Small fabrication shops that make gates, railings and flat frames need a welding table on wheels. One week's job is a 3.6 m driveway gate, the next a short railing, and a fixed table for the first blocks the floor during the second. The table must therefore be large when needed and small in its storage bay. It may come apart for storage.

The shops already own stops and clamps, which must fit in every state of the table. It works indoors on ordinary concrete, under sparks, spatter and grinding dust. Its size changes about once a week, by two people with hand tools. Its height changes a few times a year, and an overhead hoist is at hand for that.

The maker is a steel fabricator with no budget for dedicated forming tools.

| Need | Target or limit |
|---|---|
| Volume | 150 tables a year |
| Works cost | €6,000 at most |
| Largest job | 3.6 x 2.4 m |
| Floor taken at full size | 4.5 x 3.0 m at most |
| Storage bay | 3.5 x 1.8 m |
| Spread load | 1,000 kg on either half of the length |
| Load on one spot | 200 kg |
| Work height | 900 to 1,100 mm, in steps of 60 mm or less |
| Flatness, unloaded, after setting | ±1 mm |
| Tooling | weld table system 28: 28 mm holes on a 100 mm grid that stays in step across the table |
| Screw clamps | 25 mm wide rails and jaws pass through the top |
| Floor | up to 15 mm out of level |
| Push to roll any unit, empty | 200 N at most |

---

**What the gate and the bay ask for**

The job is 2.4 m wide and the bay 1.8 m, so the top must change width. Along its length, 3.6 m of job must shrink into 3.5 m of bay, frames included. The tool grid must survive both changes, so every movement is a multiple of 100 mm.

I work to 0.6 of yield: 141 MPa in S235 and 213 MPa in S355. The whole set comes to an estimated 870 kg; the sums allow 890, as if the slats had no slots. One main leg then carries (1,000 + 445) / 4 = 361 kg, or 3.5 kN.

**Choices that set the layout**

| Question | Chosen | Rejected, and why |
|---|---|---|
| How to widen | Neighbouring slats drawn 600 in opposite directions | Fixed 2.4 m slats miss the bay. If every second slat is drawn to one side and the rest stay, a 1,470 slat must move 930, which leaves only one beam under it |
| Who carries the overhang | A leg under each drawn slat | A cantilever of 735 sags 1962 x 735³ / (3 x 210,000 x 47,800) = 26 mm under 200 kg |
| How to lengthen | Two 1,600 modules, 800 connectors between them | One 3.6 m frame misses the bay. Three modules make 4.8 m and miss the floor limit |
| How to get it flat | Screws under every slat | Milling each welded frame costs machine time, and a frame that later moves is out again |
| How to change height | Telescopic tubes, cross-bolted | Screw jacks in 24 legs cost too much for a few changes a year, with a hoist at hand |

**Slats that move without losing the grid**

Each module has eight slats, 170 wide at a pitch of 200. The 30 mm gaps pass the clamps, except where a beam or a frame tube runs below. Two rows of 14 holes continue the 100 grid from slat to slat. The beams, the slat's three screw points and its travel all share one dimension, 600, so the same points serve both positions.

A slot 600 long runs between two of the screw points. At 15 thick, a slat with 200 kg midway between beams, all on one side of the slot, sees 1962 x 600 / 4 / 1,740 mm³ = 169 MPa, taken through a tool hole. It sags at most 3.1 mm; at 10 thick that would be 10.7. This is too much for S235; S355 carries it and resists dents from clamps better. A slat weighs about 26 kg.

To open the top, the user takes out a slat's two outer screws, loosens the middle one by a turn and draws the slat out 200. Its centre of gravity is then still 386 inside the outer beam. The leg goes on, and both travel the last 400. Two people can do this with hand tools: a leg weighs under 10 kg, and the slat is never lifted.

Fully out without its leg, a loose slat would tip, as its centre of gravity lies 14 beyond the outer beam. The middle screw is therefore its keeper. It stays in the middle beam and runs in the slot, which is countersunk like the screw holes: the slot's end stops the slat at 600 out, and its flanks hold the tail down under the screw's head. Someone who leans on the far end with 50 kg pulls at the screw with 50 x 9.81 x 735 / 600 = 600 N, which is little for an M12.

**Levelling 16 slats on an unmachined frame**

At every beam, two M10 studs set a slat's height and tilt, and an M12 screw between them pulls it down. The studs stand 100 apart, in line with the tool holes, and a sliding slat would catch on bare tips. At the two beams it slides on, a 124 x 30 x 6 seat therefore lies over both studs. The third pair is bare, stands 3 higher and bears only when the top is closed.

**Beams that stay open underneath**

The beams are folded hat sections of 5 mm sheet, 60 across the top and 61 deep. A closed tube would hide the studs, which are turned from below with a key. Nut bars under the beam's top hold the threads.

Closed, the middle beam takes at most 5/8 of the load: (1,000 + 220 kg of slats) x 5/8 = 7.48 kN, over eight slat lines. On its 1,200 span that gives 3,740 x 600 − 935 x 1,600 = 748 Nm, and over 9,380 mm³ 80 MPa. The cross tube under it sees 3,740 x 1,100 / 4 = 1,030 Nm, and over 14,500 mm³ 71 MPa.

At the cross tubes the beams are cut out as saddles, and the tubes stay whole. At mid-span, where the beam's moment peaks, the beam stays whole and the middle tube is slotted for it. This tube shares a local load among the three beams.

**Legs that slide but do not rattle**

A 50 square tube slides in a 60 x 60 x 4 tube with 2 mm of play. Two M12 bolts hold it at steps of 50. A bush under each head reaches through the sleeve, so 25 Nm presses the inner leg against the far wall with 25 / (0.2 x 0.012) = 10 kN. One bolt alone would bear on the inner tube at 3,540 / (2 x 4 x 12) = 37 MPa.

While the hoist changes the height, a main leg's own two bolts are its catch pins. The lower one comes out first and goes, with its bush, through the inner leg's highest free hole under the sleeve. From then on one stays in while the other moves a step, so the top can fall 60 at most. A leg then stops about 95 kg: 95 x 9.81 x 0.06 = 56 J. The inner tube's walls yield under the bolt at 235 x 2 x 4 x 12 = 22.6 kN, so the hole stretches by 2.5 mm, or by 10 if one leg of a module catches everything. The bolt itself shears only above 60 kN. For the catch at 950 the main inner legs have one more hole, 50 below the rest.

Two gussets clasp the cross tube over each main leg, with three M12 bolts. Welded spacers keep those bolts from crushing the tube.

Main legs stand on bought 500 kg castors with a built-in jack. Its pad lifts the wheel off the floor, where a braked wheel could still swivel. The castor sits on an M30 x 2 stem, because the wheel trails by 46: 3,540 x 46 = 163 Nm, or 79 MPa of bending at the thread root. Support legs have bought M16 feet.

**Coupling in any direction**

Flanges on all four sides bolt face to face or through a connector. Module and connector lengths are multiples of 100, so the grid runs on. The side flanges have upright slots for differences in height.

**Making 150 a year without press tools**

| Pieces | Material | Process, and what it asks |
|---|---|---|
| Slats | S355, blackened | Laser blank, then milled, the slot's flanks too, and bored: cut holes do not hold 28 +0.05 |
| Beams | S235, 5 mm | Laser and press brake: one bend radius, saddles cut in the flat |
| Tubes | S235, 60 and 50 square | Sawn and drilled; middle tube's slots milled |
| Flanges, gussets, ribs, end and castor plates | S235 | Laser: rounded corners, except on the ribs; end plates also tapped |
| Nut bars, caps, plugs | S235 | Laser, drilled, tapped |
| Seats | S235, zinc | Laser, milled pockets |
| Spacers, clamp bushes | S235 | Cut from round tube |
| Castor stems | S355 | Turned |

Castors, feet, studs, weld nuts and fasteners are bought. Weldments are powder coated before anything is screwed to them, with threads and coupling faces masked.

**Order of assembly**

1. Slide the beams through the middle tube; weld in nut bars, cross tubes, spacers, stubs, flanges and end plates.
2. Weld and coat the leg parts and connectors.
3. Clamp the inner legs in their sleeves and screw in castors and feet.
4. Bolt the main legs to the frames, then couple the modules.
5. Fit studs, nuts and seats, and level them.
6. Screw a support leg to each slat, lay the slat on and screw it down.

**Check against the brief**

| Target | Verdict |
|---|---|
| Cost | Not costed, which must be done before release. Served by frames that need no milling after welding, by one 60 mm tube for frames and sleeves, and by bolted legs |
| Job 3.6 x 2.4 m | Met: slats span 3.97 x 2.67 m. Centred and square to the grid, the largest job overhangs them by 15 mm at two corners and by 215 at the other two; turned by 1° it rests at all four |
| Floor 4.5 x 3.0 m | Met: 4.02 x 2.67 m, over bolt heads |
| Bay 3.5 x 1.8 m | Met: 3.22 x 1.50 m, modules coupled directly, loose legs and connectors laid on top |
| 1,000 kg on a half | Met by calculation if all four castors share the load: 80 MPa in the beam, 361 kg on a 500 kg castor. If one hangs free, the two next to it carry up to 1,445 / 2 = 723 kg each, well over their rating, so the jacks have to be set to share it |
| 200 kg on a spot | Slat 169 MPa; to be tested, as the foot's rating is unconfirmed and must first be had from its maker |
| Height | Met in reach: 850 to 1,150 in steps of 50. Changes below 950 have to wait for props |
| Flatness | To be tested; studs adjust ±3 |
| System 28 grid | Met in pitch, open and closed, once the modules are lined up: rows 100 apart, slats 200, travel 600, modules 1,600 or 2,400. Still to be worked out: how far screws in welded nut bars put slats out of step, and whether the shops' bolts clamp on a 15 mm top |
| Clamps | Missed in part: all gaps are at least 30 mm, but the beams cross every gap, and under three of the seven in a closed module a tube lies 48 mm below the slats and stops a long clamp. The cross tubes, with their legs, must move 100 inward and the middle tube 100 sideways, to lie under slats; beam stress, tipping and access to the studs then have to be worked out again. Question to the buyer: may the beams stay across the gaps, and the stubs, which this lengthens, cross the outer two? |
| Floor 15 mm out | Met: castor stems adjust over 23, feet over 64 |
| Push | To be tested; estimate 150 N a module. Coupled, the two would take 300 and miss the limit, so they have to be rolled singly and coupled in the bay |

**What I accept**

- Between the modules, 830 mm has no slats, so short pieces need a bridge or directly coupled modules. At full width only every second slat reaches each long side.
- A slat's keeper works only while its screw stays in, and it carries no work, so the user must still fit the leg first. Spatter has to be brushed out of the slot; how freely a slat then slides is to be tried.
- A slat drawn to the other side needs turning end for end, its outer seat moved and studs reset.
- Between height steps only the hoist holds the top, and the catch bolts stop a fall only if the users move them at every step. Between 850 and 950 no catch hole fits above the castor stem; there a fall ends where the inner legs meet the cross tubes, after 103 at most. The castors are rated for 500 kg at rest, not for such a blow, so a drop has to be tried. This range must not be used yet: it needs props under the cross tubes, which aren't in the model.
- At 850 the main legs' bolts, and at 900 the support legs', are 100 apart, not 200, which halves their hold against rocking.
- Flanges have no dowels, so the tops are lined up with a gauge.
- Modules must not be rolled loaded: at a 5 mm step the gusset joints may slip, and the beam saddles may yield.

I have not yet drawn the tubes' new places in the model below. They hold up its release, because a welded frame is costly to alter. So do the drop onto the catch bolts and the missing props, because people could be hurt.

design.py (build123d, millimetres) builds the pieces and their assembly, and ends with product, the parts list, where each made piece names the folder of its shop programs. Its other words: bodies: what moves as one, the first standing still; joins: how the copies of a body hold; joints: a tree, each at 0 in the pose drawn; stops: copies that meet at the end of a range; order: each copy with the way it comes from, and how far; show: about six seconds of the product at work; carries: the load of its use; yearly: how many are made in a year; spec: the ratings, loads, sizes and flows of such a product.

FILE: design.py
"""Modular slat welding table: two wheeled modules on connectors, with the slats drawn open."""
from math import radians, sin

from build123d import *


# Top
WORK_HEIGHT = 950
MODULE_LENGTH, CONNECTOR_REACH = 1600, 800  # over the flanges, so that the grid runs on, coupled directly or through connectors
SLAT_LENGTH, SLAT_WIDTH, SLAT_THICK = 1470, 170, 15
SLAT_PITCH, SLATS_A_MODULE = 200, 8
TOOL_HOLE, GRID, HOLES_A_ROW = 28, 100, 14  # weld table system 28
TOOL_CHAMFER, SLAT_CHAMFER = 1, 1
SLAT_CORNER = 3
COUNTERSINK = 28  # ISO 10642 M12, head just under the work face

# Threads and their clearance holes
M8, M10, M12, M16, M30 = 8, 10, 12, 16, 30
PITCH = {M8: 1.25, M10: 1.5, M12: 1.75, M16: 2, M30: 2}  # M30 has the fine pitch
CLEAR_M8, CLEAR_M10, CLEAR_M12, TUBE_HOLE = 9, 11, 13.5, 13  # ISO 273

# Stock
TUBE, INNER_TUBE, TUBE_RADIUS = 60, 50, 8  # EN 10219 hollow sections; the sleeves' is bought with its inside seam scarfed
WALL = 4
SHEET, PLATE = 5, 10
CAP_THICK, LEG_PLUG_THICK, CASTOR_PLUG_THICK = 12, 20, 25
PLUG_PROUD = 5
WELD_PLAY, BUSH_PLAY = 1, 0.5

# Frame
BEAM_PITCH, BEAM_LENGTH, BEAM_WIDTH, BEAM_DEPTH = 600, 1550, 60, 40
BEND_RADIUS, LIP, LIP_ANGLE = 5, 20, 45
LIP_CORNER = 5
STUD_PITCH, STUD_RISE = 100, 18
SEAT_LENGTH, SEAT_WIDTH, SEAT_THICK, SEAT_POCKET, SEAT_POCKET_DEPTH = 124, 30, 6, 10.5, 3
NUT_BAR_LENGTH, NUT_BAR_WIDTH, NUT_BAR_THICK = 128, 38, 12
BAR_CORNER = 3
CROSS_PITCH, CROSS_DROP = 600, 60
FRAME_WIDTH, MIDDLE_LENGTH = 1500, 1400
STUB_Y = 450
FLANGE_WIDTH, FLANGE_SIDE, FLANGE_FLAT, FLANGE_RADIUS = 130, 68, 78, 8
SIDE_FLANGE_HEIGHT, END_FLANGE_HEIGHT, END_FLANGE_FLAT = 92, 130, 26
FLANGE_BOLT_FAR, FLANGE_BOLT_NEAR, SLOT_LENGTH = 48, 22, 23
END_PLATE_WIDTH, END_PLATE_TIP, END_PLATE_UP, END_PLATE_DOWN = 92, 36, 65, 86
RIB_LENGTH, RIB_UP, RIB_DOWN = 60, 38, 62

# Legs
LEG_Y = 550
GUSSET_REACH, GUSSET_DEPTH, GUSSET_TOP = 140, 178, 15
GUSSET_LUG = 180  # the inner wing ends in a lug with a bolt of its own
GUSSET_BOLTS, GUSSET_BOLT_DROP = (-158, -35, 120), 5
GUSSET_NOTCH, GUSSET_NOTCH_DROP = 104, 8  # clears the beam's lips and their welds
GUSSET_STRUT, BEAD_ROOM = 11, 7
SPACER, SPACER_GROOVE = 20, 25
CLAMP_BUSH, CLAMP_BUSH_LENGTH = 18, 8
GUSSET_EYE, GUSSET_EYE_AT = 34, (68, -66)
MAIN_SLEEVE_Z, SUPPORT_SLEEVE_Z = 250, 265
CASTOR_PLUG_Z, LEG_PLUG_Z = 143, 54
BOLT_EDGE, BOLT_SPAN = 30, 200
HEIGHT_STEP, HEIGHT_DOWN, HEIGHT_UP = 50, 100, 200  # work height 850 to 1150
OVERTRAVEL = 3  # under the lowest step, so that its bolts go in
CASTOR_PLATE_THICK = 8
STEM_LENGTH, STEM_SHANK, STEM_CHAMFER = 75, 10, 1.5
STEM_SPIGOT, STEM_SPIGOT_LENGTH = 24, 5

# Bought foot, castor and fasteners
FOOT_DIAMETER, FOOT_HEIGHT, FOOT_STEM = 75, 16, 100
CASTOR_HEIGHT, CASTOR_PLATE, CASTOR_HOLES = 102, 90, 70  # levelling castor of size 80
CASTOR_TOP, CASTOR_NECK, CASTOR_BODY = 5, 64, 78
WHEEL, WHEEL_WIDTH, WHEEL_TRAIL, WHEEL_AXLE = 63, 30, 46, 10
JACK_OFFSET, JACK_PAD, THUMBWHEEL, THUMBWHEEL_Z, THUMBWHEEL_THICK = 12, 50, 66, 61, 8
JACK_DOWN, JACK_UP = 10, 5  # the pad's stroke below and above the wheel's tread
PARKED = 5  # the table stands on its pads, with the wheels this far off the floor
BOLT_HEADS = {M8: (13, 18, 8.1), M10: (15, 22.3, 9.2), M12: (16, 26.6, 11.5)}  # DIN 6921: flats, flange, height
LOCK_NUTS = {M8: (13, 17.9, 9.4), M10: (15, 21.8, 11.4), M12: (18, 26, 13.8)}  # DIN 6927: flats, flange, height
WELD_NUT, WELD_NUT_HEIGHT = 19, 9.5  # DIN 928 M12
STEM_NUT, STEM_NUT_HEIGHT = 46, 15  # ISO 8675 M30 x 2
SLAT_SCREW_LENGTH, SLAT_SCREW_HEAD, STUD_LENGTH = 55, 26.9, 40
BOLTS = {"Leg bolt": (M12, 80), "Gusset bolt": (M12, 90), "Flange bolt": (M10, 35),
         "End plate bolt": (M10, 20), "Castor bolt": (M8, 25)}
NUTS = {"Gusset nut": M12, "Flange nut": M10, "Castor nut": M8}

SLAT_Z = WORK_HEIGHT - SLAT_THICK
BEAM_Z = SLAT_Z - STUD_RISE
CROSS_Z = BEAM_Z - CROSS_DROP
BORE = TUBE - 2 * WALL
CROSS_LENGTH = FRAME_WIDTH - 2 * PLATE
SLOT_Z = CROSS_DROP - WELD_PLAY / 2 / sin(radians(LIP_ANGLE))  # the middle tube hangs on the beams' lips
LEG_SHIFT = (BORE - INNER_TUBE) / 2  # an inner leg is clamped against its sleeve's far wall
MODULE_PITCH = MODULE_LENGTH + CONNECTOR_REACH
STUB_END = MODULE_LENGTH / 2 - PLATE
STUB_LENGTH = STUB_END - CROSS_PITCH - TUBE / 2
CONNECTOR_LENGTH = CONNECTOR_REACH - 2 * PLATE
MAIN_SLEEVE_LENGTH = CROSS_Z - TUBE / 2 - MAIN_SLEEVE_Z
SUPPORT_SLEEVE_LENGTH = SLAT_Z - PLUG_PROUD - SUPPORT_SLEEVE_Z
MAIN_INNER_Z, SUPPORT_INNER_Z = CASTOR_PLUG_Z + PLUG_PROUD, LEG_PLUG_Z + PLUG_PROUD
LOWEST = -HEIGHT_DOWN - OVERTRAVEL  # here the inner legs butt against the cross tube and the cap
MAIN_INNER_LENGTH = MAIN_SLEEVE_Z + MAIN_SLEEVE_LENGTH + LOWEST - MAIN_INNER_Z
SUPPORT_INNER_LENGTH = SLAT_Z - CAP_THICK + LOWEST - SUPPORT_INNER_Z
SLAT_XS = [(i - (SLATS_A_MODULE - 1) / 2) * SLAT_PITCH for i in range(SLATS_A_MODULE)]
STUD_PAIR = [(s * STUD_PITCH / 2, 0) for s in (-1, 1)]
STUD_XS = [x + stud for x in SLAT_XS for stud, _ in STUD_PAIR]
BEAM_YS = (-BEAM_PITCH, 0, BEAM_PITCH)
CROSS_XS = (-CROSS_PITCH, CROSS_PITCH)
CROSS_HOLES = [CROSS_LENGTH / 2 + s * (LEG_Y + y) for s in (-1, 1) for y in GUSSET_BOLTS]
SLEEVE_HOLES = [BOLT_EDGE + k * BOLT_SPAN / 2 for k in range(3)]
SIDE_BOLTS = [(s * FLANGE_BOLT_FAR, t * FLANGE_BOLT_NEAR) for s in (-1, 1) for t in (-1, 1)]
PEAK_BOLTS = [(0, FLANGE_BOLT_FAR), (0, -FLANGE_BOLT_FAR)]
END_PLATE_HOLES = [(0, 0), *PEAK_BOLTS]
CASTOR_BOLTS = [(s * CASTOR_HOLES / 2, t * CASTOR_HOLES / 2) for s in (-1, 1) for t in (-1, 1)]
# Holes of an inner leg, from the sleeve's lowest hole. At 850 a main leg, and at 900 a support leg, takes the sleeve's upper two holes.
# While the height changes, a main leg's bolts catch its sleeve from the holes below it; the lowest hole does so at 950.
BOLT_PLAY = (TUBE_HOLE - M12) / 2  # taken up by the table's weight
STEPS = range(0, BOLT_SPAN + HEIGHT_UP + 1, HEIGHT_STEP)
MAIN_INNER_HOLES = [MAIN_SLEEVE_Z + BOLT_EDGE + BOLT_PLAY + z - MAIN_INNER_Z for z in (-HEIGHT_STEP, *STEPS)]
SUPPORT_INNER_HOLES = [SUPPORT_SLEEVE_Z + BOLT_EDGE + BOLT_PLAY + z - SUPPORT_INNER_Z for z in (-HEIGHT_DOWN, *STEPS)]
ON_FLOOR = (Align.CENTER, Align.CENTER, Align.MIN)
HANGING = (Align.CENTER, Align.CENTER, Align.MAX)


def make_slat():
    """Drawn toward +y. Its middle screw stays in the middle beam and keeps it: the countersunk slot runs along under the screw's head."""
    with BuildPart() as slat:
        Box(SLAT_WIDTH, SLAT_LENGTH, SLAT_THICK, align=HANGING)
        chamfer(slat.edges().filter_by(Axis.Z, reverse=True), SLAT_CHAMFER)
        with BuildSketch():
            RectangleRounded(SLAT_WIDTH, SLAT_LENGTH, SLAT_CORNER)
        extrude(amount=-SLAT_THICK, mode=Mode.INTERSECT)
        with GridLocations(GRID, GRID, 2, HOLES_A_ROW):
            Hole(TOOL_HOLE / 2)
        chamfer(slat.edges().filter_by(GeomType.CIRCLE), TOOL_CHAMFER)
        with Locations((0, BEAM_PITCH)):
            CounterSinkHole(CLEAR_M12 / 2, COUNTERSINK / 2, counter_sink_angle=90)
        with BuildSketch():
            with Locations((0, -BEAM_PITCH / 2)):
                SlotCenterToCenter(BEAM_PITCH, CLEAR_M12, rotation=90)
        extrude(amount=-SLAT_THICK, mode=Mode.SUBTRACT)
        rims = slat.faces().sort_by(Axis.Z)[-1].wires().sort_by(SortBy.LENGTH)  # the work face's outline is the longest, the slot's the next
        chamfer(rims[-2].edges(), (COUNTERSINK - CLEAR_M12) / 2)
    return slat.part


def beam_line():
    """Middle line of half the hat section, from its top outward: top, corner, side, flare, lip."""
    mid_radius = BEND_RADIUS + SHEET / 2
    with BuildLine() as half:
        top = Line((0, -SHEET / 2), (BEAM_WIDTH / 2 - SHEET - BEND_RADIUS, -SHEET / 2))
        corner = JernArc(top @ 1, top % 1, mid_radius, -90)
        side = Line(corner @ 1, ((corner @ 1).X, -BEAM_DEPTH))
        flare = JernArc(side @ 1, side % 1, mid_radius, LIP_ANGLE)
        Line(flare @ 1, flare @ 1 + (flare % 1) * LIP)
    return half.wire()


def make_beam():
    """Hat section with flared lips, whole across its span. Its saddles are welded to the cross tubes down to the lips' tips, with a fillet of 4."""
    with BuildPart() as beam:
        with BuildSketch(Plane.YZ):
            trace(beam_line(), SHEET)
            mirror(about=Plane.YZ)
        extrude(amount=BEAM_LENGTH / 2, both=True)
        across = beam.edges().filter_by(Axis.X, reverse=True).group_by(Axis.Y)
        fillet(across[0] + across[-1], LIP_CORNER)
        with BuildSketch(Plane.XZ):
            with Locations([(x, -CROSS_DROP - WELD_PLAY / 2) for x in CROSS_XS]):
                RectangleRounded(TUBE + WELD_PLAY, TUBE + WELD_PLAY, TUBE_RADIUS)
        extrude(amount=BEAM_WIDTH, both=True, mode=Mode.SUBTRACT)
        with Locations([(x, 0) for x in SLAT_XS]):
            Hole(CLEAR_M12 / 2)
        with Locations([(x, 0) for x in STUD_XS]):
            Hole(CLEAR_M10 / 2)
    return beam.part


def make_nut_bar():
    """Welded under the beam's top. It gives a slat screw and its two studs their threads, and spreads their force to the beam's sides."""
    with BuildPart() as bar:
        with BuildSketch():
            RectangleRounded(NUT_BAR_LENGTH, NUT_BAR_WIDTH, BAR_CORNER)
        extrude(amount=NUT_BAR_THICK)
        Hole(M12 / 2)
        with Locations(STUD_PAIR):
            Hole(M10 / 2)
    return bar.part


def make_seat():
    """Lies with its pockets on two studs and is levelled by them. The slat slides on it, so the tool holes never meet those studs."""
    with BuildPart() as seat:
        with BuildSketch():
            RectangleRounded(SEAT_LENGTH, SEAT_WIDTH, BAR_CORNER)
        extrude(amount=SEAT_THICK)
        Hole(CLEAR_M12 / 2)
        with Locations(STUD_PAIR):
            Cylinder(SEAT_POCKET / 2, SEAT_POCKET_DEPTH, align=ON_FLOOR, mode=Mode.SUBTRACT)
    return seat.part


def square_tube(size, length, holes=()):
    """A length of hollow section standing on z = 0, cross-drilled along y for M12 bolts."""
    with BuildPart() as tube:
        with BuildSketch():
            RectangleRounded(size, size, TUBE_RADIUS)
            offset(amount=-WALL, mode=Mode.SUBTRACT)
        extrude(amount=length)
        for z in holes:
            with Locations(Plane.XZ * Pos(0, z)):
                Cylinder(TUBE_HOLE / 2, size, mode=Mode.SUBTRACT)
    return tube.part


def make_cross_tube():
    """The countersinks take the spacers' welds."""
    with BuildPart() as tube:
        add(square_tube(TUBE, CROSS_LENGTH))
        with Locations([Location(Plane((GUSSET_BOLT_DROP, s * TUBE / 2, z), z_dir=(0, s, 0))) for z in CROSS_HOLES for s in (-1, 1)]):
            CounterSinkHole(SPACER / 2, SPACER_GROOVE / 2, TUBE / 2, counter_sink_angle=90)
    return tube.part


def make_middle_tube():
    """Its top is +y. The beams pass uncut through its slots and are welded along them."""
    with BuildSketch() as slots:
        SlotArc(Wire(beam_line().edges().sort_by(Axis.Y)[:3]), SHEET + WELD_PLAY)
        mirror(about=Plane.YZ)
    with BuildPart() as tube:
        add(square_tube(TUBE, MIDDLE_LENGTH))
        with BuildSketch(Plane.ZY):
            with Locations([(MIDDLE_LENGTH / 2 + y, SLOT_Z) for y in BEAM_YS]):
                add(slots.sketch)
        extrude(amount=TUBE, both=True, mode=Mode.SUBTRACT)
    return tube.part


def make_stub():
    return square_tube(TUBE, STUB_LENGTH)


def make_connector():
    return square_tube(TUBE, CONNECTOR_LENGTH)


def leg_sleeve(length):
    """The holes in the near wall let the clamp bushes through."""
    with BuildPart() as sleeve:
        add(square_tube(TUBE, length, SLEEVE_HOLES))
        with Locations([Plane.XZ * Pos(0, z, TUBE / 2) for z in SLEEVE_HOLES]):
            Hole((CLAMP_BUSH + BUSH_PLAY) / 2, WALL)
    return sleeve.part


def make_main_sleeve():
    return leg_sleeve(MAIN_SLEEVE_LENGTH)


def make_support_sleeve():
    return leg_sleeve(SUPPORT_SLEEVE_LENGTH)


def make_main_inner():
    return square_tube(INNER_TUBE, MAIN_INNER_LENGTH, MAIN_INNER_HOLES)


def make_support_inner():
    return square_tube(INNER_TUBE, SUPPORT_INNER_LENGTH, SUPPORT_INNER_HOLES)


def flange_blank(height, flat):
    """Eight-sided outline with a window as wide as the tube's bore."""
    quarter = [(FLANGE_WIDTH / 2, FLANGE_SIDE / 2), (flat / 2, height / 2)]
    half = quarter + [(-x, y) for x, y in reversed(quarter)]
    with BuildSketch() as blank:
        Polygon(half + [(-x, -y) for x, y in half], align=None)
        fillet(blank.vertices(), FLANGE_RADIUS)
        RectangleRounded(BORE, BORE, TUBE_RADIUS - WALL, mode=Mode.SUBTRACT)
    return blank.sketch


def make_side_flange():
    with BuildPart() as flange:
        with BuildSketch():
            add(flange_blank(SIDE_FLANGE_HEIGHT, FLANGE_FLAT))
            with Locations(SIDE_BOLTS):
                SlotOverall(SLOT_LENGTH, CLEAR_M10, rotation=90, mode=Mode.SUBTRACT)
        extrude(amount=PLATE)
    return flange.part


def make_end_flange():
    with BuildPart() as flange:
        extrude(flange_blank(END_FLANGE_HEIGHT, END_FLANGE_FLAT), PLATE)
        with Locations(SIDE_BOLTS + PEAK_BOLTS):
            Hole(CLEAR_M10 / 2)
    return flange.part


def make_end_plate():
    """Closes the middle beam and takes accessories. Its bolts' heads stay behind the faces of the end flanges."""
    half = [(END_PLATE_TIP / 2, -END_PLATE_DOWN), (END_PLATE_WIDTH / 2, -SHEET), (END_PLATE_WIDTH / 2, END_PLATE_UP)]
    with BuildPart() as plate:
        with BuildSketch() as outline:
            Polygon(half + [(-x, y) for x, y in reversed(half)], align=None)
            fillet(outline.vertices(), FLANGE_RADIUS)
        extrude(amount=PLATE)
        with Locations(END_PLATE_HOLES):
            Hole(M10 / 2)
    return plate.part


def make_rib():
    with BuildPart() as rib:
        with BuildSketch():
            Polygon((0, RIB_UP), (-RIB_LENGTH, RIB_UP), (-RIB_LENGTH, CROSS_DROP - BEAM_DEPTH), (0, -RIB_DOWN), align=None)
        extrude(amount=SHEET)
    return rib.part


def make_gusset():
    """Origin on the leg's axis at the height of the cross tube's; +x is outward. The inner wing passes under the stub and is bolted behind it."""
    under, stub, gap = -TUBE / 2 - BEAD_ROOM, STUB_Y - LEG_Y, TUBE / 2 + BEAD_ROOM
    toe, tip = (-TUBE / 2, -GUSSET_DEPTH), (-GUSSET_LUG, -GUSSET_TOP)
    with BuildSketch() as windows:
        Polygon(tip, toe, (toe[0], tip[1]), align=None)
        split(bisect_by=Plane.XZ.offset(-under))
        offset(amount=-GUSSET_STRUT)
        with Locations(GUSSET_EYE_AT):
            RegularPolygon(GUSSET_EYE, 3, rotation=-90)
        fillet(windows.vertices(), SHEET / 2)
    with BuildPart() as gusset:
        with BuildSketch() as outline:
            Polygon(tip, toe, (TUBE / 2, -GUSSET_DEPTH), (GUSSET_REACH, under), (GUSSET_REACH, GUSSET_TOP), (tip[0], GUSSET_TOP), align=None)
            with Locations((stub, 0)):
                Rectangle(2 * gap, 2 * gap, mode=Mode.SUBTRACT)
            with Locations((BEAM_PITCH - LEG_Y, -GUSSET_NOTCH_DROP)):
                Rectangle(GUSSET_NOTCH, TUBE, align=(Align.CENTER, Align.MIN), mode=Mode.SUBTRACT)
            fillet(outline.vertices(), SHEET)
            add(windows.sketch, mode=Mode.SUBTRACT)
        extrude(amount=SHEET / 2, both=True)
        with Locations([(x, -GUSSET_BOLT_DROP) for x in GUSSET_BOLTS]):
            Hole(CLEAR_M12 / 2)
    return gusset.part


def bush(diameter, length):
    with BuildPart() as ring:
        Cylinder(diameter / 2, length, align=HANGING)
        Hole(TUBE_HOLE / 2)
    return ring.part


def make_spacer():
    """Welded through both walls of the cross tube and dressed flush, it keeps a gusset bolt from crushing the tube."""
    return bush(SPACER, TUBE)


def make_clamp_bush():
    """Under a leg bolt's head. It reaches through the sleeve, so the bolt (25 Nm) presses the inner leg against the far wall."""
    return bush(CLAMP_BUSH, CLAMP_BUSH_LENGTH)


def tapped_plug(tube, thread, thickness):
    """Let into its tube, against the wall opposite the seam, and left proud, so that the fillet weld lies on the tube's end."""
    side = tube - 2 * WALL - WELD_PLAY
    with BuildPart() as plug:
        with BuildSketch(), Locations((WELD_PLAY / 2, 0)):
            RectangleRounded(side, side, TUBE_RADIUS - WALL)
        extrude(amount=thickness)
        Hole(thread / 2)
    return plug.part


def make_leg_cap():
    return tapped_plug(TUBE, M12, CAP_THICK)


def make_leg_plug():
    return tapped_plug(INNER_TUBE, M16, LEG_PLUG_THICK)


def make_castor_plug():
    return tapped_plug(INNER_TUBE, M30, CASTOR_PLUG_THICK)


def make_castor_plate():
    with BuildPart() as plate:
        with BuildSketch():
            RectangleRounded(CASTOR_PLATE, CASTOR_PLATE, FLANGE_RADIUS)
        extrude(amount=CASTOR_PLATE_THICK)
        Hole((STEM_SPIGOT + WELD_PLAY) / 2)
        with Locations(CASTOR_BOLTS):
            Hole(CLEAR_M8 / 2)
    return plate.part


def make_castor_stem():
    """The wheel's trail bends it, so the M30 x 2 runs out into a plain shank, with no groove. It is turned by its plate."""
    with BuildPart() as stem:
        Cylinder(M30 / 2, STEM_LENGTH, align=ON_FLOOR)
        chamfer(stem.edges().sort_by(Axis.Z)[-1], STEM_CHAMFER)
        Cylinder(STEM_SPIGOT / 2, STEM_SPIGOT_LENGTH, align=HANGING)
    return stem.part


# Bought parts

def hexagon(flats):
    with BuildSketch() as outline:
        RegularPolygon(flats / 2, 6, major_radius=False)
    return outline.sketch


def make_nut(thread, flats, height):
    with BuildPart() as nut:
        extrude(hexagon(flats), height)
        Hole(thread / 2)
    return nut.part


def make_flange_nut(thread):
    flats, flange, height = LOCK_NUTS[thread]
    with BuildPart() as nut:
        Cylinder(flange / 2, height / 5, align=ON_FLOOR)
        extrude(hexagon(flats), height)
        Hole(thread / 2)
    return nut.part


def make_flange_bolt(name):
    thread, length = BOLTS[name]
    flats, flange, height = BOLT_HEADS[thread]
    with BuildPart() as bolt:
        Cylinder(flange / 2, height / 5, align=ON_FLOOR)
        extrude(hexagon(flats), height)
        Cylinder(thread / 2, length, align=HANGING)
    return bolt.part


def make_weld_nut():
    with BuildPart() as nut:
        Box(WELD_NUT, WELD_NUT, WELD_NUT_HEIGHT, align=ON_FLOOR)
        Hole(M12 / 2)
    return nut.part


def make_slat_screw():
    with BuildPart() as screw:
        Cone(M12 / 2, SLAT_SCREW_HEAD / 2, (SLAT_SCREW_HEAD - M12) / 2, align=HANGING)
        Cylinder(M12 / 2, SLAT_SCREW_LENGTH, align=HANGING)
        extrude(hexagon(8), -4.5, mode=Mode.SUBTRACT)
    return screw.part


def make_levelling_stud():
    """A set screw, turned from below. Two of them set a slat's height and tilt at each beam; the slat screw between them (20 Nm) pulls it down."""
    with BuildPart() as screw:
        Cylinder(M10 / 2, STUD_LENGTH, align=HANGING)
        extrude(hexagon(5), -6, mode=Mode.SUBTRACT)
    return screw.part


def make_foot_pad():
    with BuildPart() as pad:
        with BuildSketch(Plane.XZ):
            Polygon((0, 0), (FOOT_DIAMETER / 2, 0), (FOOT_DIAMETER / 2, 5), (M16 * 0.8, FOOT_HEIGHT), (0, FOOT_HEIGHT), align=None)
        revolve()
    return pad.part


def make_foot_stem():
    with BuildPart() as stem:
        Cylinder(M16 / 2, FOOT_STEM, align=ON_FLOOR)
        extrude(hexagon(17), 8)
    return stem.part


def make_castor_top():
    with BuildPart() as top:
        with BuildSketch(Plane.XY.offset(CASTOR_HEIGHT)):
            RectangleRounded(CASTOR_PLATE, CASTOR_PLATE, FLANGE_RADIUS)
        extrude(amount=-CASTOR_TOP)
        with Locations(CASTOR_BOLTS):
            Hole(CLEAR_M8 / 2)
        with Locations((0, 0, CASTOR_HEIGHT)):
            Cylinder(CASTOR_NECK / 2, 20, align=HANGING)
    return top.part


def make_castor_body():
    """The wheel trails toward +x; the jack stands ahead of it, with its thumbwheel in a window."""
    top, skirt, fork, window = CASTOR_HEIGHT - 20, 16, WHEEL_WIDTH + 16, JACK_DOWN + THUMBWHEEL_THICK + JACK_UP + 2
    with BuildPart() as body:
        with Locations((-JACK_OFFSET, 0, skirt)):
            Cylinder(CASTOR_BODY / 2, top - skirt, align=ON_FLOOR)
        fillet(body.edges().filter_by(GeomType.CIRCLE), 6)
        with BuildSketch(Plane.XZ) as cheek:
            Polygon((0, skirt), (WHEEL_TRAIL + 14, skirt), (WHEEL_TRAIL + 14, WHEEL), (CASTOR_NECK / 2 + 4, top), (0, top), align=None)
            fillet(cheek.vertices().group_by(Axis.X)[-1], 10)
        extrude(amount=fork / 2, both=True)
        with Locations(Plane.XZ * Pos(WHEEL_TRAIL, WHEEL / 2)):
            Cylinder(WHEEL / 2 + 3, WHEEL_WIDTH + 1, mode=Mode.SUBTRACT)
            Cylinder(WHEEL_AXLE / 2, fork + 3)
        with Locations((-JACK_OFFSET, 0, 0)):
            Cylinder(JACK_PAD / 2 + 1, skirt + JACK_UP + 1, align=ON_FLOOR, mode=Mode.SUBTRACT)
            Cylinder(M12 / 2, top - 4, align=ON_FLOOR, mode=Mode.SUBTRACT)
        with Locations((-JACK_OFFSET, 0, THUMBWHEEL_Z - JACK_DOWN - 1)):
            Cylinder(THUMBWHEEL / 2 + 1, window, align=ON_FLOOR, mode=Mode.SUBTRACT)
            Box(CASTOR_BODY, THUMBWHEEL - 10, window, align=(Align.MAX, Align.CENTER, Align.MIN), mode=Mode.SUBTRACT)
    return body.part


def make_castor_wheel():
    with BuildPart() as wheel:
        with Locations(Plane.XZ * Pos(WHEEL_TRAIL, WHEEL / 2)):
            Cylinder(WHEEL / 2, WHEEL_WIDTH)
            fillet(wheel.edges().filter_by(GeomType.CIRCLE), 4)
            Hole(WHEEL_AXLE / 2 + 0.05)
    return wheel.part


def make_castor_pad():
    with BuildPart() as pad:
        with Locations((-JACK_OFFSET, 0, 0)):
            Cylinder(JACK_PAD / 2, 16, align=ON_FLOOR)
            Cylinder(M12 / 2, THUMBWHEEL_Z, align=ON_FLOOR)
    return pad.part


def make_thumbwheel():
    with BuildPart() as wheel:
        with BuildSketch(Plane.XY.offset(THUMBWHEEL_Z)):
            with Locations((-JACK_OFFSET, 0)):
                Circle(THUMBWHEEL / 2)
                with PolarLocations(THUMBWHEEL / 2 + 1, 10):
                    Circle(5, mode=Mode.SUBTRACT)
        extrude(amount=THUMBWHEEL_THICK)
    return wheel.part


# Places

def facing(x, y, z, normal):
    """An upright plate at x, y, z that faces along normal."""
    return Location(Plane((x, y, z), Vector(0, 0, 1).cross(Vector(normal)), normal))


def up(places, z):
    return [place * Pos(0, 0, z) for place in places]


def behind(places, grip):
    return [place * Pos(0, 0, -grip) * Rot(180, 0, 0) for place in places]


def on_each(places, points, z=0):
    return [place * Pos(x, y, z) for place in places for x, y in points]


SIDES = (-1, 1)
MODULES = (-MODULE_PITCH / 2, MODULE_PITCH / 2)
ENDS = [(m, e) for m in MODULES for e in SIDES]
CORNERS = [(m, e, s) for m, e in ENDS for s in SIDES]
LINES = [(m + x, (-1) ** i) for m in MODULES for i, x in enumerate(SLAT_XS)]  # each slat's x, and the side it is drawn to

beams = [Pos(m, y, BEAM_Z) for m in MODULES for y in BEAM_YS]
stations = on_each(beams, [(x, 0) for x in SLAT_XS])
# Open or closed, a slat covers the same two seats. It reaches its third pair of studs only when closed, and lies on their tips.
seated = [n for n, place in enumerate(stations) if (round(place.position.X), -round(place.position.Y / BEAM_PITCH)) not in LINES]
stud_tips = [place * Pos(0, 0, STUD_RISE - (SEAT_THICK - SEAT_POCKET_DEPTH if n in seated else 0)) for n, place in enumerate(stations)]
stub_flanges = [facing(m + e * STUB_END, s * STUB_Y, CROSS_Z, (e, 0, 0)) for m, e, s in CORNERS]
link_flanges = [facing(e * CONNECTOR_LENGTH / 2, s * STUB_Y, CROSS_Z, (e, 0, 0)) for s in SIDES for e in SIDES]
end_plates = [facing(m + e * BEAM_LENGTH / 2, 0, CROSS_Z, (e, 0, 0)) for m, e in ENDS]
main_legs = [Pos(m + e * CROSS_PITCH, s * LEG_Y) for m, e, s in CORNERS]
support_legs = [Pos(x, 2 * s * BEAM_PITCH) * Rot(0, 0, -90) for x, s in LINES]
main_inners, support_inners = (on_each(legs, [(0, LEG_SHIFT)]) for legs in (main_legs, support_legs))
jacks = [leg * Rot(0, 0, 90 * s) for leg, (m, e, s) in zip(main_inners, CORNERS)]
castors, castor_plates = up(jacks, PARKED), up(main_inners, PARKED + CASTOR_HEIGHT)
castor_plugs, leg_plugs = up(main_inners, CASTOR_PLUG_Z), up(support_inners, LEG_PLUG_Z)
sleeve_holes = [sleeve * facing(0, -TUBE / 2, z, (0, -1, 0))
                for sleeve in up(main_legs, MAIN_SLEEVE_Z) + up(support_legs, SUPPORT_SLEEVE_Z) for z in SLEEVE_HOLES]
leg_bolts = up([hole for n, hole in enumerate(sleeve_holes) if n % 3 != 1], CLAMP_BUSH_LENGTH - WALL - 2 * LEG_SHIFT)
gusset_bolts = [leg * facing(-TUBE / 2 - SHEET, s * y, CROSS_Z - GUSSET_BOLT_DROP, (-1, 0, 0))
                for leg, (m, e, s) in zip(main_legs, CORNERS) for y in GUSSET_BOLTS]
link_bolts = behind(on_each(link_flanges, SIDE_BOLTS + PEAK_BOLTS), 0)
spare_bolts = on_each(stub_flanges[:2] + stub_flanges[-2:], PEAK_BOLTS, PLATE)
castor_bolts = on_each(castor_plates, CASTOR_BOLTS, CASTOR_PLATE_THICK)

FRAME = {  # what rises with the top
    "Beam": beams,
    "Cross tube": [Pos(m + e * CROSS_PITCH, CROSS_LENGTH / 2, CROSS_Z) * Rot(90, 0, -90) for m, e in ENDS],
    "Middle tube": [facing(m, -MIDDLE_LENGTH / 2, CROSS_Z, (0, 1, 0)) for m in MODULES],
    "Stub": up(stub_flanges, -STUB_LENGTH),
    "Connector": up(link_flanges[1::2], -CONNECTOR_LENGTH),
    "End flange": stub_flanges + link_flanges,
    "Side flange": [facing(m + e * CROSS_PITCH, s * CROSS_LENGTH / 2, CROSS_Z, (0, s, 0)) for m, e, s in CORNERS],
    "End plate": end_plates,
    "Rib": [plate * Pos(s * (BEAM_WIDTH - 3 * SHEET) / 2 + SHEET / 2, 0) * Rot(0, -90, 0) for plate in end_plates for s in SIDES],
    "Gusset": [leg * facing(t * (TUBE + SHEET) / 2, 0, CROSS_Z, (s, 0, 0)) for leg, (m, e, s) in zip(main_legs, CORNERS) for t in SIDES],
    "Spacer": up(gusset_bolts, -SHEET),
    "Main sleeve": up(main_legs, MAIN_SLEEVE_Z),
    "Nut bar": up(stations, -SHEET - NUT_BAR_THICK),
    "Seat": up([stations[n] for n in seated], STUD_RISE - SEAT_THICK),
    "Levelling stud": behind(on_each(stud_tips, STUD_PAIR), STUD_LENGTH),
    "Stud nut": on_each(stations, STUD_PAIR),
    "Gusset bolt": gusset_bolts,
    "Gusset nut": behind(gusset_bolts, TUBE + 2 * SHEET),
    "Flange bolt": link_bolts + spare_bolts,
    "Flange nut": behind(link_bolts, 2 * PLATE) + behind(spare_bolts, PLATE),
    "End plate bolt": on_each(end_plates, PEAK_BOLTS, PLATE),
}
PLACES = FRAME | {
    "Slat": [Pos(x, s * BEAM_PITCH, WORK_HEIGHT) * Rot(0, 0, 90 - 90 * s) for x, s in LINES],
    "Slat screw": [Pos(x, k * s * BEAM_PITCH, WORK_HEIGHT - (COUNTERSINK - SLAT_SCREW_HEAD) / 2) for x, s in LINES for k in range(3)],
    "Leg bolt": leg_bolts,
}

if __name__ == "__main__":
    def copies(piece, places):
        return [place * piece for place in places]

    assembly = Compound(children=[
        *copies(make_slat(), PLACES["Slat"]),  # Slat
        *copies(make_seat(), PLACES["Seat"]),  # Seat
        *copies(make_beam(), PLACES["Beam"]),  # Beam
        *copies(make_nut_bar(), PLACES["Nut bar"]),  # Nut bar
        *copies(make_cross_tube(), PLACES["Cross tube"]),  # Cross tube
        *copies(make_middle_tube(), PLACES["Middle tube"]),  # Middle tube
        *copies(make_stub(), PLACES["Stub"]),  # Stub
        *copies(make_connector(), PLACES["Connector"]),  # Connector
        *copies(make_end_flange(), PLACES["End flange"]),  # End flange
        *copies(make_side_flange(), PLACES["Side flange"]),  # Side flange
        *copies(make_end_plate(), PLACES["End plate"]),  # End plate
        *copies(make_rib(), PLACES["Rib"]),  # Rib
        *copies(make_gusset(), PLACES["Gusset"]),  # Gusset
        *copies(make_spacer(), PLACES["Spacer"]),  # Spacer
        *copies(make_main_sleeve(), PLACES["Main sleeve"]),  # Main sleeve
        *copies(make_main_inner(), up(main_inners, MAIN_INNER_Z)),  # Main inner
        *copies(make_support_sleeve(), up(support_legs, SUPPORT_SLEEVE_Z)),  # Support sleeve
        *copies(make_support_inner(), up(support_inners, SUPPORT_INNER_Z)),  # Support inner
        *copies(make_clamp_bush(), leg_bolts),  # Clamp bush
        *copies(make_leg_cap(), up(support_legs, SLAT_Z - CAP_THICK)),  # Leg cap
        *copies(make_leg_plug(), leg_plugs),  # Leg plug
        *copies(make_castor_plug(), castor_plugs),  # Castor plug
        *copies(make_castor_plate(), castor_plates),  # Castor plate
        *copies(make_castor_stem(), up(castor_plates, CASTOR_PLATE_THICK)),  # Castor stem
        *copies(make_castor_top(), up(main_inners, PARKED)),  # Castor top
        *copies(make_castor_body(), castors),  # Castor body
        *copies(make_castor_wheel(), castors),  # Castor wheel
        *copies(make_castor_pad(), jacks),  # Castor pad
        *copies(make_thumbwheel(), jacks),  # Castor thumbwheel
        *copies(make_foot_pad(), support_inners),  # Foot pad
        *copies(make_foot_stem(), up(support_inners, FOOT_HEIGHT)),  # Foot stem
        *copies(make_nut(M16, 24, 8), behind(leg_plugs, 0)),  # Foot nut
        *copies(make_nut(M30, STEM_NUT, STEM_NUT_HEIGHT), behind(castor_plugs, 0)),  # Stem nut
        *copies(make_weld_nut(), behind(sleeve_holes, TUBE)),  # Sleeve nut
        *copies(make_levelling_stud(), PLACES["Levelling stud"]),  # Levelling stud
        *copies(make_nut(M10, 16, 8.4), PLACES["Stud nut"]),  # Stud nut
        *copies(make_slat_screw(), PLACES["Slat screw"]),  # Slat screw
        *copies(make_flange_bolt("Leg bolt"), PLACES["Leg bolt"]),  # Leg bolt
        *copies(make_flange_bolt("Gusset bolt"), PLACES["Gusset bolt"]),  # Gusset bolt
        *copies(make_flange_nut(M12), PLACES["Gusset nut"]),  # Gusset nut
        *copies(make_flange_bolt("Flange bolt"), PLACES["Flange bolt"]),  # Flange bolt
        *copies(make_flange_nut(M10), PLACES["Flange nut"]),  # Flange nut
        *copies(make_flange_bolt("End plate bolt"), PLACES["End plate bolt"]),  # End plate bolt
        *copies(make_flange_bolt("Castor bolt"), castor_bolts),  # Castor bolt
        *copies(make_flange_nut(M8), behind(castor_bolts, CASTOR_PLATE_THICK + CASTOR_TOP)),  # Castor nut
    ])


# Joins, joints and order of assembly

def named(piece, unit, size=1):
    """The copies of a piece that belong to one unit, where each unit has size of them."""
    return [f"{piece}-{unit * size + n + 1}" for n in range(size)]


def every(piece):
    return named(piece, 0, len(PLACES[piece]))


def weld(copy, others):
    joins.extend([copy, other, "weld"] for other in others)  # MAG


def joint(name, kind, on, members, place, axis, **words):
    bodies[name] = members
    joints.append({"name": name, "type": kind, "on": on, "moves": name, "at": list(place.position), "axis": list(axis), **words})


def unscrew(piece, n, on, travel, *carried):
    """An M12 screw that is turned out by travel, with what it carries; returns that setting."""
    name, place, angle = f"{piece.lower()} {n + 1}", PLACES[piece][n], round(360 * travel / PITCH[M12])
    out = {"comes_out": True} if travel > PITCH[M12] else {}  # a single turn only loosens it
    joint(name, "screw", on, [*named(piece, n), *carried], place, place.z_axis.direction, pitch=PITCH[M12], range=[0, angle], **out)
    return {name: angle}


def unbolt_leg(k):
    return {name: angle for n in (2 * k, 2 * k + 1) for name, angle in unscrew("Leg bolt", n, "frame", BOLT_OUT, *named("Clamp bush", n)).items()}


def put(members, way=(0, 0, 1), travel=20):
    return {"put": members, "from": way, "travel": travel}


def group(name, first, *steps):
    order.append({"group": name, "steps": [{"put": first}, *steps]})
    return ["@" + name]


def past_tube(piece, travel):
    """Flange bolts and nuts come from above or below their tube, then along it."""
    paths = {}
    for copy, place in zip(every(piece), PLACES[piece]):
        path = (round(place.z_axis.direction.X) * travel, 0, 0), (0, 0, 200 if place.position.Z > CROSS_Z else -200)
        paths.setdefault(path, []).append(copy)
    return [{"put": members, "path": path} for path, members in paths.items()]


UP, DOWN, LEFT, RIGHT, FRONT, BACK = (0, 0, 1), (0, 0, -1), (-1, 0, 0), (1, 0, 0), (0, -1, 0), (0, 1, 0)
SCREW_OUT, BOLT_OUT, LEG_AWAY, LEG_ON = 60, 90, 300, 200
bodies = {"base": [], "frame": [copy for piece in FRAME for copy in every(piece)]}
joins, joints, stops, order = [], [], [], []

# The groups that are welded are powder coated before anything is screwed to them.
frames, connectors = [], []
for k in range(len(MODULES)):
    rails, middle, tubes, sides = named("Beam", k, 3), named("Middle tube", k), named("Cross tube", k, 2), named("Side flange", k, 4)
    steps = [put(rails, LEFT, BEAM_LENGTH / 2 + TUBE), put(named("Nut bar", k, 3 * SLATS_A_MODULE), DOWN, 70), put(tubes, DOWN, 70),
             put(named("Spacer", k, 4 * len(GUSSET_BOLTS)), LEFT, 70), put(sides[::2], FRONT), put(sides[1::2], BACK)]
    for n, rail in enumerate(rails, 3 * k):
        weld(rail, middle + tubes + named("Nut bar", n, SLATS_A_MODULE))
    for n, way in enumerate((LEFT, RIGHT), 2 * k):
        stubs, flanges, ribs, plate = named("Stub", n, 2), named("End flange", n, 2), named("Rib", n, 2), named("End plate", n)
        weld(f"Cross tube-{n + 1}", stubs + named("Side flange", n, 2) + named("Spacer", n, 2 * len(GUSSET_BOLTS)))
        weld(rails[1], plate + ribs)
        weld(plate[0], ribs)
        for stub, flange in zip(stubs, flanges):
            weld(stub, [flange])
        steps += [put(members, way, 80) for members in (stubs, flanges, ribs, plate)]
    frames.append(group(f"frame {k + 1}", middle, *steps))
for k in range(len(SIDES)):
    flanges = named("End flange", len(ENDS) + k, 2)
    weld(f"Connector-{k + 1}", flanges)
    connectors += group(f"connector {k + 1}", named("Connector", k), put(flanges[:1], LEFT), put(flanges[1:], RIGHT))

# Main legs: with all their bolts out, a hoist raises or lowers the frames on the inner legs.
unbolted, leg_steps = {}, {m: [] for m in MODULES}
for n, (m, e, s) in enumerate(CORNERS):
    i = n + 1
    top, body, wheel, pad, thumbwheel = castor = [f"Castor {part}-{i}" for part in ("top", "body", "wheel", "pad", "thumbwheel")]
    sleeve, inner, plug, plate, stem, lock = (f"{part}-{i}" for part in ("Main sleeve", "Main inner", "Castor plug", "Castor plate", "Castor stem", "Stem nut"))
    gussets, sleeve_nuts, bolts, nuts = named("Gusset", n, 2), named("Sleeve nut", n, 3), named("Castor bolt", n, 4), named("Castor nut", n, 4)
    weld(sleeve, gussets + sleeve_nuts)  # the gussets along their lower 80 only: their bare cheeks spring 0.3 to suit the cross tube
    weld(inner, [plug])
    weld(plate, [stem])
    upper = group(f"main sleeve {i}", [sleeve], put(gussets[:1], LEFT), put(gussets[1:], RIGHT), put(sleeve_nuts, BACK))
    lower = group(f"main inner {i}", [inner], put([plug], DOWN, 30))
    roller = group(f"castor {i}", [plate], put([stem]), put([lock], UP, 70), put(castor, DOWN),
                   put(nuts[:2], LEFT, 40), put(nuts[2:], RIGHT, 40), put(bolts, UP, 30))
    leg = group(f"main leg {i}", upper, put(lower, DOWN, 500), put(named("Clamp bush", n, 2), FRONT), put(named("Leg bolt", n, 2), FRONT, BOLT_OUT),
                put(roller, DOWN, 60))
    leg_steps[m] += [put(leg, DOWN, 60), put(named("Gusset bolt", n, len(GUSSET_BOLTS)), LEFT, 95), put(named("Gusset nut", n, len(GUSSET_BOLTS)), RIGHT, 25)]
    bodies["base"] += [inner, plug, plate, stem, lock, top, *bolts, *nuts]
    bodies["frame"] += sleeve_nuts
    joint(f"swivel {i}", "hinge", "base", [body], castors[n], UP)
    joint(f"wheel {i}", "hinge", f"swivel {i}", [wheel], castors[n] * Pos(WHEEL_TRAIL, 0, WHEEL / 2), RIGHT)
    joint(f"jack {i}", "screw", f"swivel {i}", [pad, thumbwheel], jacks[n] * Pos(-JACK_OFFSET, 0), UP,  # wound down, it lifts its corner of the table
          pitch=PITCH[M12], range=[round(360 * z / PITCH[M12]) for z in (PARKED - JACK_DOWN, PARKED + JACK_UP)])
    unbolted |= unbolt_leg(n)
    stops.append({"joint": "height", "at": LOWEST, "between": [f"Cross tube-{n // 2 + 1}", inner]})

# Each module stands on its legs before the two are coupled.
first, second = (group(f"module {k + 1}", frames[k], *leg_steps[m]) for k, m in enumerate(MODULES))
order += [{"put": first}, *[put([unit], RIGHT) for unit in connectors + second],
          *past_tube("Flange bolt", 40), *past_tube("Flange nut", 30),
          *[put(named("End plate bolt", n, 2), (e, 0, 0)) for n, (m, e) in enumerate(ENDS)],
          put(every("Levelling stud"), DOWN, 80), put(every("Stud nut"), UP, 30), put(every("Seat"))]
joins += [[seat, stud, "rests"] for seat, n in zip(every("Seat"), seated) for stud in named("Levelling stud", n, 2)]

# Slats and support legs. A slat slides on its seats, kept by its middle screw, which is only loosened by a turn. Its leg is screwed on once it is LEG_ON out,
# and goes the rest of the way with it, so the overhang always stands on the floor.
unscrewed, part_closed, legs_free, legs_away, closed = {}, {}, {}, {}, {}
for n, (x, s) in enumerate(LINES):
    i, k = n + 1, len(CORNERS) + n
    sleeve, cap, inner, plug, lock = parts = [f"{part}-{i}" for part in ("Support sleeve", "Leg cap", "Support inner", "Leg plug", "Foot nut")]
    foot, sleeve_nuts = [f"Foot pad-{i}", f"Foot stem-{i}"], named("Sleeve nut", k, 3)
    bushes, bolts, screws = named("Clamp bush", k, 2), named("Leg bolt", k, 2), named("Slat screw", n, 3)
    weld(sleeve, [cap, *sleeve_nuts])
    weld(inner, [plug])
    upper = group(f"support sleeve {i}", [sleeve], put([cap]), put(sleeve_nuts, RIGHT))
    lower = group(f"support inner {i}", [inner], put([plug], DOWN, 30))
    sole = group(f"foot {i}", foot, put([lock], UP, 80))
    leg = group(f"support leg {i}", upper, put(lower, DOWN, 600), put(bushes, LEFT), put(bolts, LEFT, BOLT_OUT), put(sole, DOWN, 70))
    slat = group(f"slat on leg {i}", named("Slat", n), put(leg, DOWN), put(screws[2:], UP, SCREW_OUT))
    order += [put(slat), put(screws[:2], UP, SCREW_OUT)]
    if x > 0:
        bodies["base"] += [inner, plug, lock, *foot]
        bodies["frame"] += [sleeve, cap, *sleeve_nuts, *named("Slat", n), *screws]
        unbolted |= unbolt_leg(k)
        continue
    slat_free = unscrew("Slat screw", 3 * n, "frame", PITCH[M12]) | unscrew("Slat screw", 3 * n + 1, "frame", SCREW_OUT)
    joint(f"slat {i}", "slide", "frame", named("Slat", n), PLACES["Slat"][n], (0, -s, 0), range=[0, BEAM_PITCH], loose=True, after=slat_free)
    leg_free = unscrew("Slat screw", 3 * n + 2, f"leg {i}", SCREW_OUT)
    joint(f"leg {i}", "slide", f"slat {i}", parts + foot + sleeve_nuts + bushes + bolts, support_legs[n], (0, s, 0), range=[0, LEG_AWAY], loose=True, after=leg_free)
    unscrewed |= slat_free
    legs_free |= leg_free
    part_closed[f"slat {i}"], legs_away[f"leg {i}"], closed[f"slat {i}"] = BEAM_PITCH - LEG_ON, LEG_AWAY, BEAM_PITCH
joints.append({"name": "height", "type": "slide", "on": "base", "moves": "frame", "at": list(main_legs[0].position), "axis": UP,
               "range": [LOWEST, HEIGHT_UP], "comes_out": True, "holds_by": ["Leg bolt-1", "Main inner-1"], "after": unbolted})


def bought(name, material, finish, *threads):
    return {"bought": name, "material": material, "finish": finish, "threads": [
        {"male": male, "d": d, "pitch": PITCH[d], "from": [0, 0, start], "to": [0, 0, end]} for male, d, start, end in threads]}


def made(names, material, finish):
    return {name: {"folder": name.lower().replace(" ", "_"), "material": material, "finish": finish} for name in names}


BLUE, CASTOR, FOOT = "#00739a paint", "levelling castor 500 kg with thumbwheel jack", f"levelling foot M16x{FOOT_STEM}"
product = {
    "name": "Modular slat welding table",
    "yearly": 150,
    "pieces": {
        **made(["Slat"], "structural steel S355", "blackened steel"),
        **made(["Castor stem"], "structural steel S355", BLUE),
        **made(["Seat", "Clamp bush"], "mild steel S235", "zinc steel"),
        **made(["Beam", "Nut bar", "Cross tube", "Spacer", "Middle tube", "Stub", "Connector", "End flange", "Side flange", "End plate", "Rib", "Gusset",
                "Main sleeve", "Main inner", "Support sleeve", "Support inner", "Leg cap", "Leg plug", "Castor plug", "Castor plate"], "mild steel S235", BLUE),
        "Castor top": bought(CASTOR, "steel", "zinc steel"),
        "Castor body": bought(CASTOR, "aluminium", "#e8e6e2 paint"),
        "Castor wheel": bought(CASTOR, "PA6", "black plastic"),
        "Castor pad": bought(CASTOR, "steel", "black plastic"),  # a rubber pad on a steel screw
        "Castor thumbwheel": bought(CASTOR, "PA6", "#c0281e plastic"),
        "Foot pad": bought(FOOT, "PA6-GF30", "black plastic"),
        "Foot stem": bought(FOOT, "steel", "zinc steel", (True, M16, 8, FOOT_STEM)),
        "Foot nut": {"bought": "ISO4035 M16"},
        "Stem nut": bought(f"ISO 8675 thin nut M30x{PITCH[M30]}", "steel", "blackened steel", (False, M30, 0, STEM_NUT_HEIGHT)),
        "Levelling stud": {"bought": f"ISO4026 M10x{STUD_LENGTH}", "finish": "zinc steel"},
        "Stud nut": {"bought": "ISO4032 M10"},
        "Slat screw": {"bought": f"ISO10642 M12x{SLAT_SCREW_LENGTH}", "finish": "zinc steel"},
        "Sleeve nut": bought("DIN 928 weld nut M12", "mild steel S235", BLUE, (False, M12, 0, WELD_NUT_HEIGHT)),
        **{name: bought(f"DIN 6921 serrated flange bolt M{d}x{length} 8.8", "steel", "zinc steel", (True, d, 0, -length)) for name, (d, length) in BOLTS.items()},
        **{name: bought(f"DIN 6927 flange lock nut M{d}", "steel", "zinc steel", (False, d, 0, LOCK_NUTS[d][2])) for name, d in NUTS.items()},
    },
    "bodies": bodies,
    "joins": joins,
    "joints": joints,
    "stops": stops,
    "order": order,
    "show": [{"move": move, "seconds": seconds} for move, seconds in (
        (unscrewed, 0.3), (part_closed, 0.8), (legs_free, 0.2), (legs_away, 0.3), (closed, 0.5),
        (part_closed, 0.5), (dict.fromkeys(legs_away, 0), 0.3), (dict.fromkeys(legs_free, 0), 0.2), (dict.fromkeys(closed, 0), 0.8),
        (dict.fromkeys(unscrewed, 0), 0.3), (unbolted, 0.3), ({"height": HEIGHT_UP}, 0.7), ({"height": 0}, 0.7), (dict.fromkeys(unbolted, 0), 0.3))],
    "carries": [{"on": named("Slat", k, SLATS_A_MODULE), "newtons": 9810} for k in range(len(MODULES))],
    "spec": {"size": [MODULE_PITCH + MODULE_LENGTH, SLAT_LENGTH + 2 * BEAM_PITCH, WORK_HEIGHT], "mates": [["Slat-1", "weld table 28"]]},
}
